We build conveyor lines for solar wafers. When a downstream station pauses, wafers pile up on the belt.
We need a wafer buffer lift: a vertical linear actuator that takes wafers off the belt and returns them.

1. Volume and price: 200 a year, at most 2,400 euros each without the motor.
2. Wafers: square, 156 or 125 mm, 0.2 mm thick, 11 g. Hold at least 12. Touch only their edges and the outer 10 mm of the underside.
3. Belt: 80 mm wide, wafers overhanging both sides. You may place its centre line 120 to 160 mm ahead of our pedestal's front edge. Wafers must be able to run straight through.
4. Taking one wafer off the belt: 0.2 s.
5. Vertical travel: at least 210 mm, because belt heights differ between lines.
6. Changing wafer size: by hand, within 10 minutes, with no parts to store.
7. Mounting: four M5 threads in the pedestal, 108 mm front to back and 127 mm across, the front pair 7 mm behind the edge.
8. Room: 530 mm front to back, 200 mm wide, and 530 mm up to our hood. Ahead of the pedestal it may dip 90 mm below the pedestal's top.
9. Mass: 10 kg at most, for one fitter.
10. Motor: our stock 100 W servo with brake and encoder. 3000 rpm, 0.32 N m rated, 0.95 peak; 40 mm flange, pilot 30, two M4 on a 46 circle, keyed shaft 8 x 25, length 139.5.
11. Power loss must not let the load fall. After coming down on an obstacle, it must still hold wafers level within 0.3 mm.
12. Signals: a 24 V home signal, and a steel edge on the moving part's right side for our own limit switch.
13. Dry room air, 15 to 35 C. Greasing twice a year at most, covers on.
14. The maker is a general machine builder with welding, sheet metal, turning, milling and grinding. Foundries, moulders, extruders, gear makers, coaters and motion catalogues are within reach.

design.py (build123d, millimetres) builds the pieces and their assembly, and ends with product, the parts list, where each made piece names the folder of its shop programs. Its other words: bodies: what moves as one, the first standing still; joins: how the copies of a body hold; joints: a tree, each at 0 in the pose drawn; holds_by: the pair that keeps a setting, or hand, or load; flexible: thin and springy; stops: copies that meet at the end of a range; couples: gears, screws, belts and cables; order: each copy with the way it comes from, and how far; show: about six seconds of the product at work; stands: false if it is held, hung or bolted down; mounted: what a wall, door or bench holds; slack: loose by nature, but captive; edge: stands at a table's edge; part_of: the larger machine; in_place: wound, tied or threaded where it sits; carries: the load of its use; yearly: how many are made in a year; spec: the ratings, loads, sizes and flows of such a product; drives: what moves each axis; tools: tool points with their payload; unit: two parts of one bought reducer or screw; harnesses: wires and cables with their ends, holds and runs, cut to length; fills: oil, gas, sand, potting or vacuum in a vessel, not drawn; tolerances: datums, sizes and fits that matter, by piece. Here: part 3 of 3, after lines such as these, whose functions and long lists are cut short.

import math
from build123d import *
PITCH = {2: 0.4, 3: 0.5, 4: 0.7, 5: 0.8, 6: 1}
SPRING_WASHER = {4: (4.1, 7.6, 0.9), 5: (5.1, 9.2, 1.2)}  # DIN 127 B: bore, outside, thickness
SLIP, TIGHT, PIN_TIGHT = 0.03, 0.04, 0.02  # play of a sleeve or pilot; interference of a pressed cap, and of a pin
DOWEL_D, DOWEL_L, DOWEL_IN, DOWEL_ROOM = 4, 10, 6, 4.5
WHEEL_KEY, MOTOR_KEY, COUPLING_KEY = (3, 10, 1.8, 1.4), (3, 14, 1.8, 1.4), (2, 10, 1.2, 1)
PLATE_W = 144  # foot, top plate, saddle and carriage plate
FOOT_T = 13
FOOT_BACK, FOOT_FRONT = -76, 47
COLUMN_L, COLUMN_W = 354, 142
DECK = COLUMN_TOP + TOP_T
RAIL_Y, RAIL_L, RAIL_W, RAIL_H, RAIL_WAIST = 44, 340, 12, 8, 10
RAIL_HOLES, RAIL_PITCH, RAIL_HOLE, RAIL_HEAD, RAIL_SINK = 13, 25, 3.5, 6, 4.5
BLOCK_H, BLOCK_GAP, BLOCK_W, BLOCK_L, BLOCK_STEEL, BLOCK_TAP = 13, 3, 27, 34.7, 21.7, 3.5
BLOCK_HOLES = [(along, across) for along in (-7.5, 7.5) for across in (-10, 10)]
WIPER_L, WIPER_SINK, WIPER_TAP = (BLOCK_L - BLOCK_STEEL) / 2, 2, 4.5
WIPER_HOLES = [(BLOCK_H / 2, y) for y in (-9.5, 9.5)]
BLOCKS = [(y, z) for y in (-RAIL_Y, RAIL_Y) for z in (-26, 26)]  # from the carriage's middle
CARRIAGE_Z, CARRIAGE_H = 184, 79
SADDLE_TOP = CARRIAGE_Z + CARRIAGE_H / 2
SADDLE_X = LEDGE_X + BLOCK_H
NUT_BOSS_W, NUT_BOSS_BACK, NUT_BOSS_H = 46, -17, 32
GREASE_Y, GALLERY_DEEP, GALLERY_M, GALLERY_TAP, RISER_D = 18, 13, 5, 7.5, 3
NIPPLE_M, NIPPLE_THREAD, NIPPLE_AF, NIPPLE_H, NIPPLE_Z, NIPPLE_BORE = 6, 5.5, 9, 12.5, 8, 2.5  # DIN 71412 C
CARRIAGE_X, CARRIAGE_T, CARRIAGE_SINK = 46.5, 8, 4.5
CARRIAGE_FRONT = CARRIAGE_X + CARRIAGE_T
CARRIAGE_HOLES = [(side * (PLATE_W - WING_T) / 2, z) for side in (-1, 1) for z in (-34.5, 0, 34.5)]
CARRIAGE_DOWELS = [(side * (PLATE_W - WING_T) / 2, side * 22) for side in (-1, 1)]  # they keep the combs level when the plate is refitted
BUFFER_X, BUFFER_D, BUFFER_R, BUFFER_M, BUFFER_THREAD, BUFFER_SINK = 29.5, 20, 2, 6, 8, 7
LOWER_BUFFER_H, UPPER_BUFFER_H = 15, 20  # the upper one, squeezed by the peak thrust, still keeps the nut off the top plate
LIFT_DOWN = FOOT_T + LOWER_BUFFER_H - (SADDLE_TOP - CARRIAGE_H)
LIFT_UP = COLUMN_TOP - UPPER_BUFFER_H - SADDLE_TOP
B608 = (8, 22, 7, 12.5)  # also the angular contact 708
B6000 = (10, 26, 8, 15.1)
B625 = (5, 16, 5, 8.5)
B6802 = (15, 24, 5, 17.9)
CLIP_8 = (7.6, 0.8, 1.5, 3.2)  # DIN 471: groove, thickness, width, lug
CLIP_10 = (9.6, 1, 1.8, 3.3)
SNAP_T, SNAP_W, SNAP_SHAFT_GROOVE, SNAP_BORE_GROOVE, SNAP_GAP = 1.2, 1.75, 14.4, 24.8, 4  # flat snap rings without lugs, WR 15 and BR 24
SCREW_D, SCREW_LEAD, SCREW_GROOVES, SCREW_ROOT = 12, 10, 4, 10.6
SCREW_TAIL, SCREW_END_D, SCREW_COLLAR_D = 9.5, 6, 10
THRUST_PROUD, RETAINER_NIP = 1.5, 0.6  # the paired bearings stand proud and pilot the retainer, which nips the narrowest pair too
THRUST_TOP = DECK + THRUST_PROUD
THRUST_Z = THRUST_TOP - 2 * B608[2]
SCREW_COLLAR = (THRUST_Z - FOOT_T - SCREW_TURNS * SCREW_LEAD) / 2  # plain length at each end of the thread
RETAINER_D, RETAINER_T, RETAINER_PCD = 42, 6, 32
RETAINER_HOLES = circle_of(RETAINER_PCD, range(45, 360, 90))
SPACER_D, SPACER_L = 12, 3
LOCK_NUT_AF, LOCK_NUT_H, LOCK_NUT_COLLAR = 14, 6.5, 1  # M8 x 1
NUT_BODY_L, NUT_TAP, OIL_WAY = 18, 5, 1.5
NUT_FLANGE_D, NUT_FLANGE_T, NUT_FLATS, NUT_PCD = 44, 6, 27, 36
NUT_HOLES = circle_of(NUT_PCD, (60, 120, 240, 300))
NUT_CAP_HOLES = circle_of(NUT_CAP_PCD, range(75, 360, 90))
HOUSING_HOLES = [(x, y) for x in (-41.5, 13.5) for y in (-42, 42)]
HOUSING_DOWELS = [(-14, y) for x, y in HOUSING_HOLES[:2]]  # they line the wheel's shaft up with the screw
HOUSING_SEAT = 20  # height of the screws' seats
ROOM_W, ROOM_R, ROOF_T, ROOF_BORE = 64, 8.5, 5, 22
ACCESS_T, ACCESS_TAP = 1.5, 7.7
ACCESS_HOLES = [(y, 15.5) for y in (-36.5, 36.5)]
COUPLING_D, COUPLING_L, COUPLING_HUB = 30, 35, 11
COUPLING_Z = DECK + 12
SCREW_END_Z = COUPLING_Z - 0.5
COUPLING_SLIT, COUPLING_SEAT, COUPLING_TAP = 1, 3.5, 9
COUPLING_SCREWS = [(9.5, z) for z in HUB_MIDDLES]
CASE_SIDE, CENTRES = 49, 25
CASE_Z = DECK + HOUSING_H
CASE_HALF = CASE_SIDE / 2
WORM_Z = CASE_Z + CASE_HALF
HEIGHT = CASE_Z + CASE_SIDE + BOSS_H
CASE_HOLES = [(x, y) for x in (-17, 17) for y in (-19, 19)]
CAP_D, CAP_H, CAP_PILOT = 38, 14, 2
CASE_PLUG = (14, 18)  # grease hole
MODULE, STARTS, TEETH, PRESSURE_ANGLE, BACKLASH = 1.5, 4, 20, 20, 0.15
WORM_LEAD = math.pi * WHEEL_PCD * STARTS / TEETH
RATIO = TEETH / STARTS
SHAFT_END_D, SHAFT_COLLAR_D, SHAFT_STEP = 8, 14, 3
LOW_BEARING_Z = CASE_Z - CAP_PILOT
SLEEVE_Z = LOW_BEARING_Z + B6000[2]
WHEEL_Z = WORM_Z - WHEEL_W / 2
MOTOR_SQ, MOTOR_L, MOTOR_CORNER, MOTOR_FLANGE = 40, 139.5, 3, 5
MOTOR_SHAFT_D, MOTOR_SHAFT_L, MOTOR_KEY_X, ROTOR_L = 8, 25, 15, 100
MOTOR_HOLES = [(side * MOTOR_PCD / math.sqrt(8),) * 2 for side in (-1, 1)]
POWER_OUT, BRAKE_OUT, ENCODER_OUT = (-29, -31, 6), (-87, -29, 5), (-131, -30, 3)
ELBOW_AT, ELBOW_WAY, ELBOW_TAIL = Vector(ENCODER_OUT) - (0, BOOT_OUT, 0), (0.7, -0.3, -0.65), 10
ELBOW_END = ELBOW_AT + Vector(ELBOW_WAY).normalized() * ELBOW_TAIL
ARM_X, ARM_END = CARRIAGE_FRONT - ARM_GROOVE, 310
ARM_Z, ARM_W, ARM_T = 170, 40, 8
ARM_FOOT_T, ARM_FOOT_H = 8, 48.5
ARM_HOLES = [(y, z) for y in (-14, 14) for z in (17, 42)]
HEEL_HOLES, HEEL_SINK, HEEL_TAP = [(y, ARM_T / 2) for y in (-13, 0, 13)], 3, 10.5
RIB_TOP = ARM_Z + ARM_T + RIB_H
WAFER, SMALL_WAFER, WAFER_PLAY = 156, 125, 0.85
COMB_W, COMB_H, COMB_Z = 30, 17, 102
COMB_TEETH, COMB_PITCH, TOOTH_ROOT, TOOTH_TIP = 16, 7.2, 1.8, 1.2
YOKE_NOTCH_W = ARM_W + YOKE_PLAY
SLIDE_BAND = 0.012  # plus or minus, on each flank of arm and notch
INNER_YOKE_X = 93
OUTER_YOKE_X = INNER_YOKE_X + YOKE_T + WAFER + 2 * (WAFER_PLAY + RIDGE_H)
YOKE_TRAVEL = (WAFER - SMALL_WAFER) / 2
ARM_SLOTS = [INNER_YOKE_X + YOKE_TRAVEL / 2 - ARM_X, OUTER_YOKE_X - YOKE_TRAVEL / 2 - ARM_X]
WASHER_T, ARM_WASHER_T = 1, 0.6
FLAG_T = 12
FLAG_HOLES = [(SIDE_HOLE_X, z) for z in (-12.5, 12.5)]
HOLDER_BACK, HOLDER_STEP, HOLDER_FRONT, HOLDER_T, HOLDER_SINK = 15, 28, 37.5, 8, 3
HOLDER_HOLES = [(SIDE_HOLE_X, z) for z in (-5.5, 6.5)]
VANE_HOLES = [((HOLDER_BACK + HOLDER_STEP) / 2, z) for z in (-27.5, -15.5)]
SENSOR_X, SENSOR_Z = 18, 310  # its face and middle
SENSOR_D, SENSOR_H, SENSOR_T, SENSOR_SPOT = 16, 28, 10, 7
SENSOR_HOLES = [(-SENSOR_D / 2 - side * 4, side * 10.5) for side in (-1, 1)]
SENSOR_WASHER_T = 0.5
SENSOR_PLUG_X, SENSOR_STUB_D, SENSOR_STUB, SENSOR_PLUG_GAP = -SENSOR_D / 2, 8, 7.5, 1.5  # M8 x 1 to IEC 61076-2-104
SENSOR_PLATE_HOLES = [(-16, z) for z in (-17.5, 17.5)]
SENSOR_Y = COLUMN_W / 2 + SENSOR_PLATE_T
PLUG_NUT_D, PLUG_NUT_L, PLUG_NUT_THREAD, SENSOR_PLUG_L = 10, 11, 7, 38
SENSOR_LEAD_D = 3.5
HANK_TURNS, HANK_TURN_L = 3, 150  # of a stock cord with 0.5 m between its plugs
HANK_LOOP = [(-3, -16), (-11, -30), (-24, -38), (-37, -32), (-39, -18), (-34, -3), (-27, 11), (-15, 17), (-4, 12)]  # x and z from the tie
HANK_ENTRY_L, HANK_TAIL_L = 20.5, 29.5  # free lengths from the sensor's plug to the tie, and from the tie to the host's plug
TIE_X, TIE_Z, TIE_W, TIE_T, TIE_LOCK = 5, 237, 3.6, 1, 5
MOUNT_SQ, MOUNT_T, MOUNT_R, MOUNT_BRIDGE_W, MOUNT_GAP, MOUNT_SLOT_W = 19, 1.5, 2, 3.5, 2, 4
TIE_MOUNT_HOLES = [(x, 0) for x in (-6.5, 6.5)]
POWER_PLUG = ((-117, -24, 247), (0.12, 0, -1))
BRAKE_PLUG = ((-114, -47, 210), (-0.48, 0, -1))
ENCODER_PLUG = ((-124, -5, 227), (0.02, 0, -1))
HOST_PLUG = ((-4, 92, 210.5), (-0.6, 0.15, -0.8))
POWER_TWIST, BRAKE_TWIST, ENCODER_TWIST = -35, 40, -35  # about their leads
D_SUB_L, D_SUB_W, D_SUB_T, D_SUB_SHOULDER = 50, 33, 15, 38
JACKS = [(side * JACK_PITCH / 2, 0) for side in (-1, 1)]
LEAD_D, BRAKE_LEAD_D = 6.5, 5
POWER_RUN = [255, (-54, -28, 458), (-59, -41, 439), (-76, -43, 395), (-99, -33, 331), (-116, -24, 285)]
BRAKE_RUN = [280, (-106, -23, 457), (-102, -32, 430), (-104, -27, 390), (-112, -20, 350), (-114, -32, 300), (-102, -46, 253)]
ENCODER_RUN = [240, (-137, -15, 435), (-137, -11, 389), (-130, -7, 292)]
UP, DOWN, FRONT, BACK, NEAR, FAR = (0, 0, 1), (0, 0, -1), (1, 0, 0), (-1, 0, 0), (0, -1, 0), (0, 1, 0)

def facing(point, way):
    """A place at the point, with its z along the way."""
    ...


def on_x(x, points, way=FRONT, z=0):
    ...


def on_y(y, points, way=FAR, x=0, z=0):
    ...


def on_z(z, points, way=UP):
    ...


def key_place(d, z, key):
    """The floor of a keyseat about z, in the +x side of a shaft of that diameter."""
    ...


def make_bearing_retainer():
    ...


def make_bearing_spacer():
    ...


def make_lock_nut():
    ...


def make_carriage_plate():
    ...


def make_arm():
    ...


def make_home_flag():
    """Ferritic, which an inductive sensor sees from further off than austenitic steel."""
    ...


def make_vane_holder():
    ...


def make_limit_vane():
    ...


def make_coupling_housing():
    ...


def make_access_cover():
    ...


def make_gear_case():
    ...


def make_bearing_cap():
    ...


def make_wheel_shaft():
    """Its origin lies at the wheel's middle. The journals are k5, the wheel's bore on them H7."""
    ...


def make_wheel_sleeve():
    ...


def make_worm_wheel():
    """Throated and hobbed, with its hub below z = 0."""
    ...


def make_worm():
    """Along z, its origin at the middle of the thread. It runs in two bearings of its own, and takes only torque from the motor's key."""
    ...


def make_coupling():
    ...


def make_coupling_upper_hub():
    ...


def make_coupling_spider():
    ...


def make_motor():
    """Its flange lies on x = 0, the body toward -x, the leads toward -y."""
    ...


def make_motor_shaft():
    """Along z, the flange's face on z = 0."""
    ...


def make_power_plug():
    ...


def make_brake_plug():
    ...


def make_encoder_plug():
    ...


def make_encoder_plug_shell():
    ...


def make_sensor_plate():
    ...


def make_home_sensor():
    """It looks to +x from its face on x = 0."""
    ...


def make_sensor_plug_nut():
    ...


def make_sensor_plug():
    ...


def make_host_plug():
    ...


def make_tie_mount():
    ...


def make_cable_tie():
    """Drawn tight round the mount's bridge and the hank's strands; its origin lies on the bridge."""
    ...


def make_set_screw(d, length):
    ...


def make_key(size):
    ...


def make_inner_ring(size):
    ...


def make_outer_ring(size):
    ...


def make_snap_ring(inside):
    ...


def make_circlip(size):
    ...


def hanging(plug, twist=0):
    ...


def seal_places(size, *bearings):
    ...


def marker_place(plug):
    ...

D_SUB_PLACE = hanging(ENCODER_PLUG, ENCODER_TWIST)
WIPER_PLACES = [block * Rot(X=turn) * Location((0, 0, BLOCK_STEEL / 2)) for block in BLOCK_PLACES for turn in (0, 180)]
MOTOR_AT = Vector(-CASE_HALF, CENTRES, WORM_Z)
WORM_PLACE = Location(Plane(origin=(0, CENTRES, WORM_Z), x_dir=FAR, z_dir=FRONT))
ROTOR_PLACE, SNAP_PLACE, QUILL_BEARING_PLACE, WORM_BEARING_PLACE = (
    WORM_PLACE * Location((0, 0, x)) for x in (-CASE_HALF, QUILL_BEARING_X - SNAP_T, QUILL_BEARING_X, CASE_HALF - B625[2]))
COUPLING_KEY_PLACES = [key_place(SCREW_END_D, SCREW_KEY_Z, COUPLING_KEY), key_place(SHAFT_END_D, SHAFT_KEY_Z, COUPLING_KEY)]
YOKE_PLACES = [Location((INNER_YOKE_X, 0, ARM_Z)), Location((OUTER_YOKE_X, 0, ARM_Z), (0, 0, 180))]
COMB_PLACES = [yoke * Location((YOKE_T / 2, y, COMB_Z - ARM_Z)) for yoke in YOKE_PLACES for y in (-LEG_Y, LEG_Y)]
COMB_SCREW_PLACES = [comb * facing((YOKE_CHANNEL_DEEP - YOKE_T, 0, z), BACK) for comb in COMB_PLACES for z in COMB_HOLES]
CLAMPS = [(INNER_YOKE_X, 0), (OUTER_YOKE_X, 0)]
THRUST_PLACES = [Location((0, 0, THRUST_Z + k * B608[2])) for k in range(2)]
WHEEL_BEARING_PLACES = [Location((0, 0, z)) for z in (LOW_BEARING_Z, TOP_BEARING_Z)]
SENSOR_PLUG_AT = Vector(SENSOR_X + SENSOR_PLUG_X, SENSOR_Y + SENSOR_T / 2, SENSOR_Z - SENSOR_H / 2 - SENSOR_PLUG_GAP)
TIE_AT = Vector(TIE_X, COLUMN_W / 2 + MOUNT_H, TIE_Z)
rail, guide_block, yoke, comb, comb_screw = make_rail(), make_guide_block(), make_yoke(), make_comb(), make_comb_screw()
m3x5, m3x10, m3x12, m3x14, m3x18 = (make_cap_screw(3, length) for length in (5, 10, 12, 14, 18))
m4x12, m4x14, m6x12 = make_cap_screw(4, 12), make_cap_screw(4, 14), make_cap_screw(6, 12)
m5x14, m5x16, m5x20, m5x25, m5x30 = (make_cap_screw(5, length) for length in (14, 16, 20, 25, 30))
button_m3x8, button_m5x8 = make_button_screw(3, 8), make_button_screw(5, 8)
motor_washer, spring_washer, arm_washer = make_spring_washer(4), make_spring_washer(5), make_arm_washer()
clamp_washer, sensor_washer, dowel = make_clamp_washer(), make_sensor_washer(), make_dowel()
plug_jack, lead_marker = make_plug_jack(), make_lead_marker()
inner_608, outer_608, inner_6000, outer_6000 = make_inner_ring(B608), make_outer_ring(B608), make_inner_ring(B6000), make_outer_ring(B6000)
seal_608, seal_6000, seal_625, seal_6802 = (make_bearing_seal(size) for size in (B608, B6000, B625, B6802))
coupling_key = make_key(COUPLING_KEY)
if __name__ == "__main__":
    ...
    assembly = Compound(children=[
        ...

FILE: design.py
        facing((NUT_BOSS_BACK, GREASE_Y, SADDLE_TOP - GALLERY_DEEP), BACK) * make_set_screw(GALLERY_M, 6),  # Gallery plug screw-1
        *[place * m3x12 for place in on_z(SADDLE_TOP + NUT_FLANGE_T, NUT_HOLES)],  # Nut screw
        Location((0, 0, FOOT_T - B608[2])) * inner_608,  # Floating bearing inner ring-1
        Location((0, 0, FOOT_T - B608[2])) * outer_608,  # Floating bearing outer ring-1
        Location((0, 0, FOOT_T - B608[2] - CLIP_8[1])) * make_circlip(CLIP_8),  # Screw circlip-1
        *[place * inner_608 for place in THRUST_PLACES],  # Fixed bearing inner ring
        *[place * outer_608 for place in THRUST_PLACES],  # Fixed bearing outer ring
        *[place * seal_608 for place in seal_places(B608, *THRUST_PLACES)],  # Fixed bearing seal
        Location((0, 0, DECK + RETAINER_NIP)) * make_bearing_retainer(),  # Bearing retainer-1
        *[place * m4x14 for place in on_z(DECK + RETAINER_NIP + RETAINER_T, RETAINER_HOLES)],  # Retainer screw
        Location((0, 0, THRUST_TOP)) * make_bearing_spacer(),  # Bearing spacer-1
        Location((0, 0, THRUST_TOP + SPACER_L)) * make_lock_nut(),  # Lock nut-1

        Location((0, 0, COUPLING_Z)) * make_coupling(),  # Coupling-1
        Location((0, 0, COUPLING_Z)) * make_coupling_spider(),  # Coupling spider-1
        Location((0, 0, COUPLING_Z)) * make_coupling_upper_hub(),  # Coupling upper hub-1
        *[place * coupling_key for place in COUPLING_KEY_PLACES],  # Coupling key
        *[place * m3x10 for place in on_x(COUPLING_SEAT, COUPLING_SCREWS, z=COUPLING_Z)],  # Coupling screw
        *[place * dowel for place in on_z(DECK - DOWEL_IN, HOUSING_DOWELS)],  # Housing dowel
        Location((0, 0, DECK)) * make_coupling_housing(),  # Coupling housing-1
        *[place * m5x30 for place in on_z(DECK + HOUSING_SEAT, HOUSING_HOLES)],  # Housing screw
        Location((CASE_HALF, 0, DECK)) * make_access_cover(),  # Access cover-1
        *[place * button_m5x8 for place in on_x(CASE_HALF + ACCESS_T, ACCESS_HOLES, z=DECK)],  # Access screw
        Location((0, 0, CASE_Z)) * make_gear_case(),  # Gear case-1
        *[place * m4x12 for place in on_z(CASE_Z - ROOF_T, CASE_HOLES, DOWN)],  # Case screw
        Location((*CASE_PLUG, CASE_Z + CASE_SIDE)) * make_set_screw(3, 5),  # Case plug screw-1
        Location((0, 0, LOW_BEARING_Z)) * make_bearing_cap(),  # Bearing cap-1
        *[place * inner_6000 for place in WHEEL_BEARING_PLACES],  # Wheel bearing inner ring

        *[place * outer_6000 for place in WHEEL_BEARING_PLACES],  # Wheel bearing outer ring
        *[place * seal_6000 for place in seal_places(B6000, *WHEEL_BEARING_PLACES)],  # Wheel bearing seal
        Location((0, 0, WORM_Z)) * make_wheel_shaft(),  # Wheel shaft-1
        key_place(B6000[0], WORM_Z, WHEEL_KEY) * make_key(WHEEL_KEY),  # Wheel key-1
        Location((0, 0, WHEEL_Z)) * make_worm_wheel(),  # Worm wheel-1
        Location((0, 0, SLEEVE_Z)) * make_wheel_sleeve(),  # Wheel sleeve-1
        Location((0, 0, LOW_BEARING_Z - CLIP_10[1])) * make_circlip(CLIP_10),  # Shaft circlip-1
        WORM_PLACE * make_worm(),  # Worm-1
        QUILL_BEARING_PLACE * make_inner_ring(B6802),  # Quill bearing inner ring-1
        QUILL_BEARING_PLACE * make_outer_ring(B6802),  # Quill bearing outer ring-1
        *[place * seal_6802 for place in seal_places(B6802, QUILL_BEARING_PLACE)],  # Quill bearing seal
        SNAP_PLACE * make_snap_ring(SNAP_SHAFT_GROOVE),  # Quill snap ring-1
        SNAP_PLACE * make_snap_ring(SNAP_BORE_GROOVE - 2 * SNAP_W),  # Case snap ring-1
        WORM_BEARING_PLACE * make_inner_ring(B625),  # Worm bearing inner ring-1
        WORM_BEARING_PLACE * make_outer_ring(B625),  # Worm bearing outer ring-1
        *[place * seal_625 for place in seal_places(B625, WORM_BEARING_PLACE)],  # Worm bearing seal
        Location(MOTOR_AT) * make_motor(),  # Motor-1
        ROTOR_PLACE * make_motor_shaft(),  # Motor shaft-1
        ROTOR_PLACE * key_place(MOTOR_SHAFT_D, MOTOR_KEY_X, MOTOR_KEY) * make_key(MOTOR_KEY),  # Motor key-1
        *[Location(MOTOR_AT) * place * motor_washer for place in on_x(-MOTOR_FLANGE, MOTOR_HOLES, BACK)],  # Motor washer
        *[Location(MOTOR_AT) * place * m4x12 for place in on_x(-MOTOR_FLANGE - SPRING_WASHER[4][2], MOTOR_HOLES, BACK)],  # Motor screw
        hanging(POWER_PLUG, POWER_TWIST) * make_power_plug(),  # Power plug-1
        hanging(BRAKE_PLUG, BRAKE_TWIST) * make_brake_plug(),  # Brake plug-1
        D_SUB_PLACE * make_encoder_plug(),  # Encoder plug-1
        D_SUB_PLACE * Location((0, 0, D_SUB_L)) * make_encoder_plug_shell(),  # Encoder plug shell-1
        *[D_SUB_PLACE * place * plug_jack for place in on_z(D_SUB_SHOULDER, JACKS)],  # Plug jack
        *[marker_place(plug) * lead_marker for plug in (POWER_PLUG, BRAKE_PLUG, ENCODER_PLUG)],  # Lead marker

        *[place * dowel for place in on_x(CARRIAGE_X - DOWEL_IN, CARRIAGE_DOWELS, z=CARRIAGE_Z)],  # Dowel
        Location((CARRIAGE_X, 0, CARRIAGE_Z)) * make_carriage_plate(),  # Carriage plate-1
        *[place * m4x12 for place in on_x(CARRIAGE_FRONT - CARRIAGE_SINK, CARRIAGE_HOLES, z=CARRIAGE_Z)],  # Carriage screw
        Location((ARM_X, 0, ARM_Z)) * make_arm(),  # Arm-1
        *[place * m4x12 for place in on_x(CARRIAGE_X + HEEL_SINK, HEEL_HOLES, BACK, ARM_Z)],  # Heel screw
        *[place * arm_washer for place in on_x(ARM_X + ARM_FOOT_T, ARM_HOLES, z=ARM_Z)],  # Arm washer
        *[place * m5x14 for place in on_x(ARM_X + ARM_FOOT_T + ARM_WASHER_T, ARM_HOLES, z=ARM_Z)],  # Arm screw
        *[place * yoke for place in YOKE_PLACES],  # Yoke
        *[place * clamp_washer for place in on_z(RIB_TOP, CLAMPS)],  # Clamp washer
        *[place * spring_washer for place in on_z(RIB_TOP + WASHER_T, CLAMPS)],  # Clamp lock washer
        *[place * m5x25 for place in on_z(RIB_TOP + WASHER_T + SPRING_WASHER[5][2], CLAMPS)],  # Clamp screw
        *[place * comb for place in COMB_PLACES],  # Comb
        *[place * comb_screw for place in COMB_SCREW_PLACES],  # Comb screw

        Location((0, PLATE_W / 2, CARRIAGE_Z)) * make_home_flag(),  # Home flag-1
        *[place * m3x18 for place in on_y(PLATE_W / 2 + FLAG_T, FLAG_HOLES, z=CARRIAGE_Z)],  # Flag screw
        Location((0, -PLATE_W / 2, CARRIAGE_Z)) * make_vane_holder(),  # Vane holder-1
        *[place * m3x10 for place in on_y(HOLDER_SINK - HOLDER_T - PLATE_W / 2, HOLDER_HOLES, NEAR, z=CARRIAGE_Z)],  # Holder screw
        Location((0, -PLATE_W / 2, CARRIAGE_Z)) * make_limit_vane(),  # Limit vane-1
        *[place * m3x5 for place in on_y(HOLDER_SINK - HOLDER_T - PLATE_W / 2, VANE_HOLES, NEAR, z=CARRIAGE_Z)],  # Vane screw
        Location((SENSOR_X, COLUMN_W / 2, SENSOR_Z)) * make_sensor_plate(),  # Sensor plate-1
        *[place * button_m3x8 for place in on_y(SENSOR_Y, SENSOR_PLATE_HOLES, x=SENSOR_X, z=SENSOR_Z)],  # Sensor plate screw
        Location((SENSOR_X, SENSOR_Y, SENSOR_Z)) * make_home_sensor(),  # Home sensor-1
        *[place * sensor_washer for place in on_y(SENSOR_Y + SENSOR_T, SENSOR_HOLES, x=SENSOR_X, z=SENSOR_Z)],  # Sensor washer
        *[place * m3x14 for place in on_y(SENSOR_Y + SENSOR_T + SENSOR_WASHER_T, SENSOR_HOLES, x=SENSOR_X, z=SENSOR_Z)],  # Sensor screw
        facing(SENSOR_PLUG_AT, DOWN) * make_sensor_plug_nut(),  # Sensor plug nut-1
        facing(SENSOR_PLUG_AT, DOWN) * make_sensor_plug(),  # Sensor plug-1
        hanging(HOST_PLUG) * make_host_plug(),  # Host plug-1
        Location((TIE_X, COLUMN_W / 2, TIE_Z)) * make_tie_mount(),  # Tie mount-1
        *[place * button_m3x8 for place in on_y(COLUMN_W / 2 + MOUNT_T, TIE_MOUNT_HOLES, x=TIE_X, z=TIE_Z)],  # Tie mount screw
        Location(TIE_AT) * make_cable_tie(),  # Cable tie-1
    ])


# ======== Product

def copies(name, last, first=1):
    return [f"{name}-{k}" for k in range(first, last + 1)]


def made(name, material="aluminium 6061-T6", finish="aluminium"):
    return {name: {"folder": name.lower().replace(" ", "_"), "material": material, "finish": finish}}


def bought(name, material, finish, grams, *threads):
    return {"bought": name, "material": material, "finish": finish, "grams": grams, **({"threads": list(threads)} if threads else {})}


def stainless(name):
    return {"bought": name, "finish": "stainless steel"}


def thread(male, d, pitch, start, end):
    return {"male": male, "d": d, "pitch": pitch, "from": start, "to": end}


def flanks(x, width):
    return {"features": [{"at": [x, side * width / 2, ARM_T / 2], "place": SLIDE_BAND} for side in (-1, 1)]}


def put(names, way, travel, **more):
    return {"put": names if isinstance(names, list) else [names], "from": way, "travel": travel, **more}


def bearing(name, k=1):
    return [f"{name} bearing inner ring-{k}", f"{name} bearing outer ring-{k}"]


def sealed(name, k=1):
    return bearing(name, k) + copies(f"{name} bearing seal", 2 * k, 2 * k - 1)


def sealed_bearing(name, number, size, inner_grams, outer_grams):
    unit = f"deep groove ball bearing {number} sealed 2RS C3, {size[0]} x {size[1]} x {size[2]}"
    return {f"{name} bearing inner ring": bought(unit, "bearing steel", "ground steel", inner_grams),
            f"{name} bearing outer ring": bought(unit, "bearing steel", "ground steel", outer_grams),
            f"{name} bearing seal": bought(unit, "rubber NBR", "black rubber", 0.1)}


def parallel_key(size, grams):
    return bought(f"parallel key DIN6885 A {size[0]} x {size[0]} x {size[1]}, steel C45", "steel C45", "bright steel", grams)


def block_steps(k):
    return [{"group": f"block {k}", "steps": [{"put": [f"Guide block-{k}", *copies("Block wiper", 2 * k, 2 * k - 1)]},
                                              put(copies("Wiper screw", 4 * k - 2, 4 * k - 3), UP, 15), put(copies("Wiper screw", 4 * k, 4 * k - 1), DOWN, 15)]},
            put(f"@block {k}", UP, 240)]


def yoke_copies(k):
    return [f"Yoke-{k}", *copies("Comb", 2 * k, 2 * k - 1), *copies("Comb screw", 4 * k, 4 * k - 3),
            f"Clamp washer-{k}", f"Clamp lock washer-{k}", f"Clamp screw-{k}"]


def yoke_steps(k, inward, outward):
    return [{"group": f"yoke {k}", "steps": [{"put": [f"Yoke-{k}"]}, put(copies("Comb", 2 * k, 2 * k - 1), inward, 20),
                                             put(copies("Comb screw", 4 * k, 4 * k - 3), outward, 20)]},
            put(f"@yoke {k}", DOWN, 20), put(f"Clamp washer-{k}", UP, 20), put(f"Clamp lock washer-{k}", UP, 20), put(f"Clamp screw-{k}", UP, 35)]


def cable(kind, d, start, end, cores):
    """Wired pin to pin; the cores are given from pin 1 on, as net, colour and amps."""
    return {"kind": kind, "d": d, "from": start, "to": end,
            "cores": [[net, str(pin), str(pin), colour, amps] for pin, (net, colour, amps) in enumerate(cores, 1)]}


def motor_lead(name, outlet, way, run, plug, kind, d, cores):
    """It comes with the servo, gripped in its outlet and in its plug's hood. The motor's maker slips the marker on before fitting the plug."""
    (piece, *_), (entry, heading) = MOTOR_PLUGS[f"{name.lower()} plug"]
    return {"name": f"{name} lead", "after": "@motor",
            "ends": {"motor": {"on": "Motor-1", "by": "lead", "at": tuple(MOTOR_AT + outlet), "out": way},
                     "plug": {"on": piece, "drawn": piece, **plug, "at": entry, "out": tuple(-Vector(heading)), "fitted_in_place": True}},
            "runs": [["motor", *run, "plug"]],
            "cables": [cable(kind, d, "motor", "plug", cores)]}


def on_hank(turns, x=0, z=0):
    """The cord's middle, so many turns after it first passes the tie; each turn lies on the one before."""
    return [round(v, 2) for v in TIE_AT + (x, (turns + 0.5) * SENSOR_LEAD_D, z)]


def sensor_cord():
    """Screwed onto the sensor first, then wound by hand behind the flag's way and tied; the one tie grips each of its passes."""
    passes = [f"pass {k + 1}" for k in range(HANK_TURNS + 1)]
    hank = passes[:1]
    for k in range(HANK_TURNS):
        hank += [HANK_TURN_L, *[on_hank(k + n / (len(HANK_LOOP) + 1), x, z) for n, (x, z) in enumerate(HANK_LOOP, 1)], passes[k + 1]]
    entry, heading = HOST_PLUG
    return {"name": "Sensor cord", "after": "Host plug-1",
            "ends": {"sensor": {"on": "Home sensor-1", "drawn": "Sensor plug-1", "by": "M8 4", "at": tuple(SENSOR_PLUG_AT - (0, 0, SENSOR_PLUG_L)), "out": DOWN},
                     "host": {"on": "Host plug-1", "drawn": "Host plug-1", "by": "M8 4", "at": entry, "out": tuple(-Vector(heading))}},
            "holds": {name: {"by": "Cable tie-1", "at": on_hank(k), "along": DOWN, "after": "Cable tie-1"} for k, name in enumerate(passes)},
            "runs": [["sensor", HANK_ENTRY_L, passes[0]], {"via": hank, "dressed": True}, [passes[-1], HANK_TAIL_L, "host"]],
            "cables": [cable("4x0.14 PUR sensor cable", SENSOR_LEAD_D, "sensor", "host", SENSOR_CORES)]}


SERVO = "AC servo motor 40 flange, 200 V 100 W, 3000 rpm, with encoder, 24 V brake and keyed shaft"
GUIDE = f"profile rail and carriage miniature 12, standard, {RAIL_L} long, 2.84 kN"
BALL_SCREW = f"ball screw and nut {SCREW_D} x {SCREW_LEAD}, ends machined"
COUPLING = f"backlash-free jaw coupling 14, 12.5 N m, {COUPLING_D} x {COUPLING_L}, keyed clamp hubs, bores {SCREW_END_D} and {SHAFT_END_D}"
ANGULAR = "angular contact bearing 708 sealed 2RS, 8 x 22 x 7, paired, with clean-room grease for life"
WORM_WHEEL = (f"hobbed bronze worm wheel, throated, module {MODULE}, {TEETH} teeth, for a right-hand ZA worm of {STARTS} starts at centres of {CENTRES}, "
              f"bore {B6000[0]} H7, keyway {WHEEL_KEY[0]}")
D_SUB = "D-sub plug, 15 poles, high density, with metallised hood and cable clamp"
SENSOR_CORD = "sensor cord socket M8, straight, 4 poles, moulded on its cord"

NUT = ["Ball nut-1", *copies("Nut cap", 2)]
COUPLING_PARTS = ["Coupling-1", "Coupling spider-1", "Coupling upper hub-1"]
RUNNERS = [*copies("Guide block", len(BLOCKS)), *copies("Block wiper", len(WIPER_PLACES)), *copies("Wiper screw", 2 * len(WIPER_PLACES))]

# The motor's plugs, and the one on the sensor cord's tail, dangle on their leads until the host's cables take them
MOTOR_PLUGS = {"power plug": (["Power plug-1"], POWER_PLUG), "brake plug": (["Brake plug-1"], BRAKE_PLUG),
               "encoder plug": (["Encoder plug-1", "Encoder plug shell-1", *copies("Plug jack", 2)], ENCODER_PLUG)}
DANGLING = MOTOR_PLUGS | {"host plug": (["Host plug-1"], HOST_PLUG)}

MOTOR_AMPS, BRAKE_AMPS, ENCODER_AMPS, TRACK_AMPS, SENSOR_AMPS, INPUT_AMPS = 2.38, 0.3, 0.2, 0.02, 0.03, 0.01
POWER_CORES = [("U", "red", MOTOR_AMPS), ("V", "white", MOTOR_AMPS), ("W", "black", MOTOR_AMPS), ("PE", "green-yellow", 0)]
BRAKE_CORES = [("BRAKE+", "red", BRAKE_AMPS), ("BRAKE-", "white", BRAKE_AMPS)]
# A twisted pair for each RS-422 track (count, index and commutation) and one for the supply; the screen's drain wire goes to pin 15 and the shell
TRACKS = {"A": "blue", "B": "green", "Z": "yellow", "U": "brown", "V": "grey", "W": "orange"}
ENCODER_CORES = [*[(f"ENC_{track}{sign}", stripe + colour, TRACK_AMPS) for track, colour in TRACKS.items() for sign, stripe in (("+", ""), ("-", "white-"))],
                 ("+5V", "red", ENCODER_AMPS), ("ENC_0V", "black", ENCODER_AMPS), ("SCREEN", "bare", 0)]
# M8 to IEC 61076-2-104; the three-wire sensor leaves pin 2 unused
SENSOR_CORES = [("+24V", "brown", SENSOR_AMPS), ("SPARE", "white", 0), ("0V", "blue", SENSOR_AMPS), ("HOME", "black", INPUT_AMPS)]
CONTACT_RATING = {"amps": 5, "mm2": 2}  # of the crimp contacts in the power and brake plugs

MOTOR_RPM, MOTOR_RATED, MOTOR_PEAK = 3000, 0.32, 0.95  # N m
EFFICIENCY = 0.8 * 0.9  # worm gear, ball screw
THRUST_PER_NM = 2000 * math.pi * RATIO * EFFICIENCY / SCREW_LEAD
RATED_THRUST = round(MOTOR_RATED * THRUST_PER_NM, -1)
TORQUE_LIMIT = MOTOR_RATED / 2  # set in the servo drive; weight, friction and a step's acceleration ask 0.09 N m
THRUST_LIMIT = round(TORQUE_LIMIT * THRUST_PER_NM, -1)
GEAR_GREASE = 0.01  # litres, half of the case's free room
PAYLOAD = 0.5  # kg; fifteen wafers weigh a third of it

product = {
    "name": "Wafer buffer lift",
    "yearly": 200,
    "part_of": "solar wafer conveyor line",
    "pieces": {
        **made("Foot plate"), **made("Column", "aluminium 6063-T6"), **made("Top plate"), **made("Front cover", "aluminium 5052-H32"),
        **made("Saddle", finish="black"), **made("Bearing retainer"),
        **made("Bearing spacer", "stainless steel 303", "stainless steel"),
        **made("Coupling housing"), **made("Access cover", "stainless steel 304", "stainless steel"), **made("Gear case"), **made("Bearing cap"),
        **made("Wheel shaft", "stainless steel 303", "stainless steel"), **made("Wheel sleeve", "stainless steel 303", "stainless steel"),
        **made("Worm", "alloy steel 42CrMo4", "steel"),
        **made("Carriage plate"), **made("Arm"), **made("Yoke"), **made("Comb", "acetal (POM)", "#1e9be6 plastic"),
        **made("Home flag", "stainless steel 430", "stainless steel"), **made("Vane holder"),
        **made("Limit vane", "stainless steel 304", "stainless steel"), **made("Sensor plate", "stainless steel 304", "stainless steel"),

        "Rail": bought(GUIDE, "bearing steel", "blackened steel", 220),
        "Guide block": bought(GUIDE, "bearing steel", "ground steel", 30,
                              *[thread(False, 3, PITCH[3], (BLOCK_H, y, z), (BLOCK_H - BLOCK_TAP, y, z)) for z, y in BLOCK_HOLES],
                              *[thread(False, 2, PITCH[2], (x, y, way * BLOCK_STEEL / 2), (x, y, way * (BLOCK_STEEL / 2 - WIPER_TAP)))
                                for way in (1, -1) for x, y in WIPER_HOLES]),
        "Block wiper": bought(GUIDE, "acetal (POM)", "black plastic", 2),
        "Ball screw": bought(BALL_SCREW, "bearing steel", "bright steel", 300,
                             thread(True, SCREW_D, SCREW_LEAD, (0, 0, FOOT_T + SCREW_COLLAR), (0, 0, THRUST_Z - SCREW_COLLAR)),
                             thread(True, B608[0], 1, (0, 0, THRUST_TOP + SPACER_L - 2), (0, 0, SCREW_END_Z))),
        "Ball nut": bought(BALL_SCREW, "bearing steel", "grey steel", 90, thread(False, SCREW_D, SCREW_LEAD, (0, 0, -NUT_BODY_L), (0, 0, NUT_FLANGE_T)),
                           *[thread(False, 2, PITCH[2], (x, way * y, z), (x, way * y, z - way * NUT_TAP))
                             for way, z in ((1, NUT_FLANGE_T), (-1, -NUT_BODY_L)) for x, y in NUT_CAP_HOLES]),
        "Nut cap": bought(BALL_SCREW, "acetal (POM)", "black plastic", 2.5),
        "Grease nipple": bought(f"grease nipple M{NIPPLE_M}, DIN 71412 C, 90 degrees", "steel", "zinc steel", 8.3,
                                thread(True, NIPPLE_M, PITCH[NIPPLE_M], (0, 0, 0), (0, 0, -NIPPLE_THREAD))),
        "Lock nut": bought("bearing lock nut M8 x 1, self-locking", "steel C45", "blackened steel", 6, thread(False, B608[0], 1, (0, 0, 0), (0, 0, LOCK_NUT_H))),
        "Fixed bearing inner ring": bought(ANGULAR, "bearing steel", "ground steel", 4),
        "Fixed bearing outer ring": bought(ANGULAR, "bearing steel", "ground steel", 8),
        "Fixed bearing seal": bought(ANGULAR, "rubber NBR", "black rubber", 0.1),
        "Floating bearing inner ring": {"bought": "BEARING 608"},
        "Floating bearing outer ring": {"bought": "BEARING 608"},
        "Worm wheel": bought(WORM_WHEEL, "bronze CuSn12", "bronze", 88),
        # These four bearings close the gear case
        **sealed_bearing("Wheel", 6000, B6000, 6, 13), **sealed_bearing("Worm", 625, B625, 1.5, 3.5), **sealed_bearing("Quill", 6802, B6802, 2.5, 4.5),
        "Screw circlip": bought("shaft circlip DIN 471 8 x 0.8, groove 7.6 x 0.9", "spring steel", "blackened spring steel", 0.2) | {"flexible": True},
        "Shaft circlip": bought("shaft circlip DIN 471 10 x 1, groove 9.6 x 1.1", "spring steel", "blackened spring steel", 0.4) | {"flexible": True},
        "Quill snap ring": bought("shaft snap ring WR 15 x 1.2, groove 14.4 x 1.3", "spring steel", "blackened spring steel", 0.8) | {"flexible": True},
        "Case snap ring": bought("bore snap ring BR 24 x 1.2, groove 24.8 x 1.3", "spring steel", "blackened spring steel", 1.1) | {"flexible": True},
        "Wheel key": parallel_key(WHEEL_KEY, 0.5), "Motor key": parallel_key(MOTOR_KEY, 0.9), "Coupling key": parallel_key(COUPLING_KEY, 0.3),
        **{hub: bought(COUPLING, "aluminium", "aluminium", 20, thread(False, 3, PITCH[3], (-COUPLING_SLIT / 2, y, z), (-COUPLING_TAP, y, z)))
           for hub, (y, z) in zip(("Coupling", "Coupling upper hub"), COUPLING_SCREWS)},
        "Coupling spider": bought(COUPLING, "rubber PU", "red plastic", 4.5),
        "Lower buffer": bought(f"stop buffer {BUFFER_D} x {LOWER_BUFFER_H}, 90 Shore A, tapped steel insert M{BUFFER_M}", "rubber PU", "black rubber", 11,
                               thread(False, BUFFER_M, PITCH[BUFFER_M], (0, 0, 0), (0, 0, BUFFER_THREAD))),
        "Upper buffer": bought(f"stop buffer {BUFFER_D} x {UPPER_BUFFER_H}, 90 Shore A, steel stud M{BUFFER_M}", "rubber PU", "black rubber", 13,
                               thread(True, BUFFER_M, PITCH[BUFFER_M], (0, 0, 0), (0, 0, -BUFFER_THREAD))),
        "Motor": bought(SERVO, "aluminium and steel", "black paint", 660),
        "Motor shaft": bought(SERVO, "steel C45", "steel", 70),
        "Power plug": bought("motor power plug JST VL, 6 ways, 4 contacts, 250 V 5 A, with hood and strap", "PA6", "black plastic", 18),
        "Encoder plug": bought(D_SUB, "ABS", "nickel", 14),
        "Encoder plug shell": bought(D_SUB, "steel", "zinc steel", 7),
        "Plug jack": bought(D_SUB, "steel", "nickel", 4),
        "Brake plug": bought("brake plug JST VL, 2 poles, 24 V, with hood and strap", "PA6", "black plastic", 8),
        "Lead marker": bought("cable marker sleeve 6.5 x 16", "PVC", "white plastic", 0.5),
        "Home sensor": bought(f"inductive block sensor {SENSOR_T} x {SENSOR_H} x {SENSOR_D}, 4 mm, PNP 24 V, plug M8", "ABS", "#3c78c8 plastic", 13,
                              thread(True, SENSOR_STUB_D, 1, *[(SENSOR_PLUG_X, SENSOR_T / 2, -SENSOR_H / 2 - z) for z in (0, SENSOR_STUB)])),
        "Sensor plug nut": bought(SENSOR_CORD, "brass", "nickel", 3, thread(False, SENSOR_STUB_D, 1, (0, 0, 0), (0, 0, PLUG_NUT_THREAD))),
        "Sensor plug": bought(SENSOR_CORD, "TPU", "#6fb57a plastic", 4),
        "Host plug": bought("sensor cord plug M8, straight, 4 poles, moulded on its cord", "TPU", "black plastic", 5),
        "Tie mount": bought("screw-on cable tie mount 19 x 19, two holes for M3", "PA6", "white plastic", 1),
        "Cable tie": bought("cable tie 3.6 x 100", "PA6", "#1f9a55 plastic", 0.5),

        "Foot screw": stainless("ISO4762 M5x16"), "Top screw": stainless("ISO4762 M5x20"), "Buffer screw": stainless("ISO4762 M6x12"),
        "Cover screw": stainless("ISO7380 M3x8"), "Rail screw": {"bought": "ISO4762 M3x10", "finish": "blackened steel"}, "Block screw": stainless("ISO4762 M3x10"),
        "Nut screw": stainless("ISO4762 M3x12"), "Retainer screw": stainless("ISO4762 M4x14"), "Housing screw": stainless("ISO4762 M5x30"),
        "Access screw": stainless("ISO7380 M5x8"), "Case screw": stainless("ISO4762 M4x12"), "Case plug screw": stainless("ISO4026 M3x5"),
        "Gallery plug screw": stainless("ISO4026 M5x6"), "Motor screw": stainless("ISO4762 M4x12"), "Carriage screw": stainless("ISO4762 M4x12"),
        "Heel screw": {"bought": "ISO4762 M4x12", "finish": "blackened steel"},  # class 12.9
        "Arm screw": stainless("ISO4762 M5x14"), "Clamp screw": stainless("ISO4762 M5x25"), "Comb screw": stainless("TAPPING 2.9x13"),
        "Flag screw": stainless("ISO4762 M3x18"), "Holder screw": stainless("ISO4762 M3x10"), "Vane screw": stainless("ISO4762 M3x5"), "Tie mount screw": stainless("ISO7380 M3x8"),
        "Sensor plate screw": stainless("ISO7380 M3x8"), "Sensor screw": stainless("ISO4762 M3x14"), "Coupling screw": {"bought": "ISO4762 M3x10", "finish": "blackened steel"},
        "Nut cap screw": stainless("ISO7045 M2x8"), "Wiper screw": stainless("ISO7045 M2x8"), "Sensor washer": stainless("ISO7089 M3"),
        "Dowel": stainless("ISO2338 4x10"), "Housing dowel": stainless("ISO2338 4x10"), "Column dowel": stainless("ISO2338 4x10"),
        "Arm washer": bought("ribbed safety washer M5, form S, 5.3 x 9 x 0.6", "stainless steel", "stainless steel", 0.2),
        "Motor washer": bought("spring lock washer M4, DIN 127 B, 4.1 x 7.6 x 0.9", "stainless steel", "stainless steel", 0.2),
        "Clamp lock washer": bought("spring lock washer M5, DIN 127 B, 5.1 x 9.2 x 1.2", "stainless steel", "stainless steel", 0.4),
        "Clamp washer": bought("large washer ISO7093 M5, 15 x 1", "stainless steel", "stainless steel", 1.2),
    },
    "tolerances": {
        "Arm": flanks(ARM_SLOTS[0], ARM_W),
        "Yoke": flanks(0, YOKE_NOTCH_W),
        "Bearing cap": {"features": [{"at": [(CAP_D + TIGHT) / 2, 0, CAP_H / 2], "size": "js7"}, {"at": [B6000[1] / 2, 0, B6000[2] / 2], "size": "JS7"}]},
    },
    "bodies": {
        "frame": ["Foot plate-1"],
        "carriage": ["Saddle-1", *RUNNERS, *copies("Block screw", 16), *copies("Dowel", 2),
                     *NUT, *copies("Nut cap screw", 8), "Grease nipple-1", "Gallery plug screw-1", *copies("Nut screw", 4),
                     "Carriage plate-1", *copies("Carriage screw", 6), "Arm-1", *copies("Arm washer", 4), *copies("Arm screw", 4), *copies("Heel screw", 3),
                     "Home flag-1", *copies("Flag screw", 2), "Vane holder-1", *copies("Holder screw", 2), "Limit vane-1", *copies("Vane screw", 2)],
        "inner yoke": yoke_copies(1),
        "outer yoke": yoke_copies(2),
        "spindle": ["Ball screw-1", "Floating bearing inner ring-1", "Screw circlip-1", *copies("Fixed bearing inner ring", 2), "Bearing spacer-1",
                    "Lock nut-1", *COUPLING_PARTS, *copies("Coupling screw", 2), *copies("Coupling key", 2),
                    "Wheel shaft-1", "Wheel key-1", "Worm wheel-1", "Wheel sleeve-1", *copies("Wheel bearing inner ring", 2), "Shaft circlip-1"],
        "rotor": ["Motor shaft-1", "Motor key-1", "Worm-1", "Quill bearing inner ring-1", "Quill snap ring-1", "Worm bearing inner ring-1"],
        **{body: names for body, (names, plug) in DANGLING.items()},
    },
    # Pressed rings, cap and dowels also get retaining compound, plugs and nipple sealant, and screws in metal without a lock washer threadlocker
    "joins": [
        ["Floating bearing inner ring-1", "Ball screw-1", "press"],
        *[[pin, "Saddle-1", "press"] for pin in copies("Dowel", 2)], *[[pin, "Top plate-1", "press"] for pin in copies("Housing dowel", 2)],
        *[[pin, "Column-1", "press"] for pin in copies("Column dowel", 4)],
        ["Coupling-1", "Ball screw-1", "clamp"], ["Coupling upper hub-1", "Wheel shaft-1", "clamp"],
        ["Wheel bearing inner ring-1", "Wheel shaft-1", "press"], ["Wheel bearing inner ring-2", "Wheel shaft-1", "press"],
        ["Wheel bearing outer ring-1", "Bearing cap-1", "press"], ["Wheel bearing outer ring-2", "Gear case-1", "press"],
        ["Bearing cap-1", "Gear case-1", "press"],
        ["Worm bearing inner ring-1", "Worm-1", "press"], ["Quill bearing inner ring-1", "Worm-1", "press"],
        ["Cable tie-1", "Tie mount-1", "linked"],
    ],
    "joints": [
        {"name": "lift", "type": "slide", "on": "frame", "moves": "carriage", "at": [SADDLE_X, 0, CARRIAGE_Z], "axis": UP, "range": [LIFT_DOWN, LIFT_UP]},
        {"name": "screw", "type": "hinge", "on": "frame", "moves": "spindle", "at": [0, 0, THRUST_Z + B608[2]], "axis": UP},
        {"name": "worm", "type": "hinge", "on": "frame", "moves": "rotor", "at": [0, CENTRES, WORM_Z], "axis": FRONT},
        {"name": "inner width", "type": "slide", "on": "carriage", "moves": "inner yoke", "at": [INNER_YOKE_X, 0, ARM_Z], "axis": FRONT,
         "range": [0, YOKE_TRAVEL], "holds_by": ["Clamp washer-1", "Arm-1"]},
        {"name": "outer width", "type": "slide", "on": "carriage", "moves": "outer yoke", "at": [OUTER_YOKE_X, 0, ARM_Z], "axis": BACK,
         "range": [0, YOKE_TRAVEL], "holds_by": ["Clamp washer-2", "Arm-1"]},
        # The plugs have no pivot: they swing as far as their soft leads let them
        *[{"name": f"{body} swing", "type": "ball", "on": "frame", "moves": body, "at": point, "axis": way, "range": [-5, 5], "slack": True}
          for body, (names, (point, way)) in DANGLING.items()],
    ],
    "stops": [
        {"joint": "lift", "at": LIFT_DOWN, "between": ["Saddle-1", "Lower buffer-1"]},
        {"joint": "lift", "at": LIFT_UP, "between": ["Saddle-1", "Upper buffer-1"]},
        *[{"joint": joint, "at": at, "between": [screw, "Arm-1"]}
          for joint, screw in (("inner width", "Clamp screw-1"), ("outer width", "Clamp screw-2")) for at in (0, YOKE_TRAVEL)],
    ],

    "couples": [
        {"follows": "screw", "drive": "lift", "ratio": -360 / SCREW_LEAD, "between": ["Ball screw-1", "Ball nut-1"], "unit": True},
        {"follows": "worm", "drive": "screw", "ratio": RATIO, "between": ["Worm-1", "Worm wheel-1"], "starts": STARTS},
    ],
    # Rated and peak are what motor and gearing give; gear, coupling, screw and buffers bear both. If a yoke lands on something, the slender arm
    # would stay bent even at the rated thrust, so the servo drive holds the thrust to the limit
    "drives": [{"joint": "lift", "by": ["Motor-1", "Motor shaft-1"], "rated": RATED_THRUST, "limit": THRUST_LIMIT,
                "peak": round(MOTOR_PEAK * THRUST_PER_NM, -2), "speed": MOTOR_RPM / 60 / RATIO * SCREW_LEAD, "brake": True}],
    "tools": [{"on": "Arm-1", "at": [(INNER_YOKE_X + OUTER_YOKE_X) / 2, 0, COMB_Z], "payload_kg": PAYLOAD}],
    "carries": [{"on": copies("Comb", 4), "newtons": round(9.81 * PAYLOAD)}],
    "fills": [{"in": "Gear case-1", "of": "synthetic worm gear grease", "litres": GEAR_GREASE}],
    # The host's enclosure guards the carriage. Its cabinet fuses each supply, and its stop button and door interlocks cut the servo drive:
    #   motor: servo drive, three-phase 200 V, 2.38 A; power lead; its earth core ends on the motor's case, and the flange screws bond the gear case
    #   brake: the drive's brake relay and its suppressor, 24 V DC, 0.3 A, fused at 1 A, closed without power; brake lead
    #   encoder: the drive's feedback input, 5 V DC, 0.2 A, limited by the drive; encoder lead, screened
    #   home sensor: controller input, 24 V DC, 30 mA, PNP, fused at 1 A; sensor cord, M8 at both ends
    # Nothing electric rides on the carriage, so no lead follows the lift. The host ties its own cables within 100 of each plug
    "harnesses": [
        motor_lead("Power", POWER_OUT, NEAR, POWER_RUN, {"by": "JST VL 6", **CONTACT_RATING}, "4x0.75 600 V cable", LEAD_D, POWER_CORES),
        motor_lead("Brake", BRAKE_OUT, NEAR, BRAKE_RUN, {"by": "JST VL 2", **CONTACT_RATING}, "2x0.5 cable", BRAKE_LEAD_D, BRAKE_CORES),
        motor_lead("Encoder", ELBOW_END, ELBOW_WAY, ENCODER_RUN, {"by": "D-sub HD 15"}, "7x2x0.14 screened twisted pair cable", LEAD_D, ENCODER_CORES),
        sensor_cord(),
    ],
    "order": [
        {"put": ["Column-1"]}, put(copies("Column dowel", 2), DOWN, 15), put(copies("Column dowel", 4, 3), UP, 15),
        put(copies("Rail", 2), FRONT, 30), put(copies("Rail screw", 2 * RAIL_HOLES), FRONT, 30),
        *[step for k in range(len(BLOCKS)) for step in block_steps(k + 1)],
        {"group": "saddle", "steps": [{"put": ["Saddle-1"]}, put(copies("Dowel", 2), FRONT, 15), put("Gallery plug screw-1", BACK, 15), put("Grease nipple-1", UP, 15)]},
        put("@saddle", FRONT, 60), put(copies("Block screw", 16), FRONT, 30),
        {"group": "screw", "steps": [{"put": ["Ball screw-1", *NUT]}, put(copies("Nut cap screw", 4), UP, 15), put(copies("Nut cap screw", 8, 5), DOWN, 15),
                                     put(bearing("Floating"), DOWN, 20), put("Screw circlip-1", DOWN, 15)]},
        put("@screw", UP, 380),
        {"group": "foot", "steps": [{"put": ["Foot plate-1"]}, put("Lower buffer-1", UP, 20), put("Buffer screw-1", DOWN, 25)]},
        put("@foot", DOWN, 40), put(copies("Foot screw", 4), DOWN, 30),
        {"group": "top", "steps": [{"put": ["Top plate-1"]}, put(copies("Housing dowel", 2), UP, 15), put("Upper buffer-1", DOWN, 20)]},
        put("@top", UP, 70), put(copies("Top screw", 4), UP, 35),
        put(sealed("Fixed", 1), UP, 50), put(sealed("Fixed", 2), UP, 50),
        put("Bearing retainer-1", UP, 35), put(copies("Retainer screw", 4), UP, 35), put("Bearing spacer-1", UP, 35), put("Lock nut-1", UP, 30),
        # The dowelled plates have set the screw's axis; the nut, run up near the fixed bearings, centres itself on it and is fastened only now
        {"put": copies("Nut screw", 4), "path": [[0, 0, 25], [70, 0, 0]]},
        put("Coupling key-1", FRONT, 10), put(COUPLING_PARTS, UP, 20),
        put("Coupling housing-1", UP, 60), put(copies("Housing screw", 4), UP, 65),
        {"group": "wheel", "steps": [
            {"put": ["Wheel shaft-1"]}, put("Wheel key-1", FRONT, 10), put("Worm wheel-1", DOWN, 55), put("Wheel sleeve-1", DOWN, 45),
            {"group": "cap", "steps": [{"put": ["Bearing cap-1"]}, put(sealed("Wheel", 1), DOWN, 15)]},
            put("@cap", DOWN, 35), put("Shaft circlip-1", DOWN, 25), put("Coupling key-2", FRONT, 10)]},
        {"group": "worm", "steps": [{"put": ["Worm-1"]}, put(sealed("Quill"), BACK, 15), put("Quill snap ring-1", BACK, 10)]},
        # The worm is wound into mesh; a drift backs its quill while the front bearing is pressed up to the journal's shoulder.
        # The greased gear is run in on the bench, both ways under light load, until the wheel has bedded to the polished worm
        {"group": "gear", "steps": [
            {"put": ["Gear case-1"]}, put("@wheel", DOWN, 60), put(sealed("Wheel", 2), UP, 15),
            put("@worm", BACK, 55, lead=WORM_LEAD, at=[0, CENTRES, WORM_Z]), put("Case snap ring-1", BACK, 15), put(sealed("Worm"), FRONT, 15),
            put("Case plug screw-1", UP, 15)]},
        # The case's screws go straight up from the open column, through the top plate
        put("@gear", UP, 30), {"put": copies("Case screw", 4), "path": [[0, 0, -85], [70, 0, 0]]}, put(copies("Coupling screw", 2), FRONT, 40),
        {"group": "motor", "steps": [{"put": ["Motor-1", "Motor shaft-1"]}, put("Motor key-1", FAR, 25)]},
        put("@motor", BACK, 35),
        put(copies("Lead marker", 3), DOWN, 20), *[put(names, DOWN, 20) for names, plug in MOTOR_PLUGS.values()],
        *[{"put": [name], "path": [[-14, 0, 0], [0, y, 0]]} for piece in ("Motor washer", "Motor screw") for name, (y, z) in zip(copies(piece, 2), MOTOR_HOLES)],
        put("Access cover-1", FRONT, 30), put(copies("Access screw", 2), FRONT, 30),
        put("Front cover-1", FRONT, 20), put(copies("Cover screw", 4), FRONT, 20),
        {"group": "arm", "steps": [{"put": ["Carriage plate-1"]}, put("Arm-1", FRONT, 20), put(copies("Arm washer", 4), FRONT, 20),
                                   put(copies("Arm screw", 4), FRONT, 20), put(copies("Heel screw", 3), BACK, 20)]},
        put("@arm", FRONT, 20), put(copies("Carriage screw", 6), FRONT, 25),
        *yoke_steps(1, FRONT, BACK), *yoke_steps(2, BACK, FRONT),
        put("Home flag-1", FAR, 20), put(copies("Flag screw", 2), FAR, 20),
        {"group": "vane", "steps": [{"put": ["Vane holder-1"]}, put("Limit vane-1", FAR, 10), put(copies("Vane screw", 2), NEAR, 15)]},
        put("@vane", NEAR, 20), put(copies("Holder screw", 2), NEAR, 20),
        put("Sensor plate-1", FAR, 20), put(copies("Sensor plate screw", 2), FAR, 20),
        put("Home sensor-1", FAR, 20), put(copies("Sensor washer", 2), FAR, 10), put(copies("Sensor screw", 2), FAR, 25),
        # The cord's socket is screwed onto the sensor while the cord is still loose; the tie closes last, so no plug has to pass it
        put("Tie mount-1", FAR, 30), put(copies("Tie mount screw", 2), FAR, 20),
        put(["Sensor plug nut-1", "Sensor plug-1"], DOWN, 15), put("Host plug-1", FAR, 20), {"put": ["Cable tie-1"], "in_place": "tied"},
    ],
    "show": [
        {"move": {"lift": -6 * COMB_PITCH}, "seconds": 0.8},
        *[{"move": {"lift": -k * COMB_PITCH}, "seconds": 0.4} for k in (5, 4, 3)],
        {"move": {"lift": 120}, "seconds": 1.8},
        {"move": {"inner width": YOKE_TRAVEL, "outer width": YOKE_TRAVEL}, "seconds": 0.5},
        {"move": {"inner width": 0, "outer width": 0}, "seconds": 0.5},
        {"move": {"lift": 0}, "seconds": 1.6},
    ],
    "stands": False,
    "mounted": ["Foot plate-1"],
    "edge": [1, 0, FOOT_FRONT],  # the combs dip past the pedestal's edge
    "spec": {
        "size": [ARM_END + CASE_HALF + MOTOR_L, None, HEIGHT],
        "grams": 9100,
        "volts": 200, "watts": 100, "rpm": MOTOR_RPM, "wafer": WAFER, "range_c": [15, 35],
        "torque_limit_nm": TORQUE_LIMIT, "thrust_limit_n": THRUST_LIMIT,
        "loads": [{"joint": "lift", "newtons": RATED_THRUST}, {"joint": "worm", "newton_metres": MOTOR_RATED},
                  {"on": "Arm-1", "newtons": THRUST_LIMIT, "way": UP, "at": [OUTER_YOKE_X, 0, ARM_Z]}],  # the outer yoke lands on something
        # The wafers are square solar wafers, in 15 slots at a pitch of their own, and not the round ones of the cassette standard
        "mates": [["Gear case-1", "PCD 46", tuple(MOTOR_AT), BACK], ["Foot plate-1", "holes 127"], ["Comb-1", f"wafer slots {WAFER}"]],
    },
}
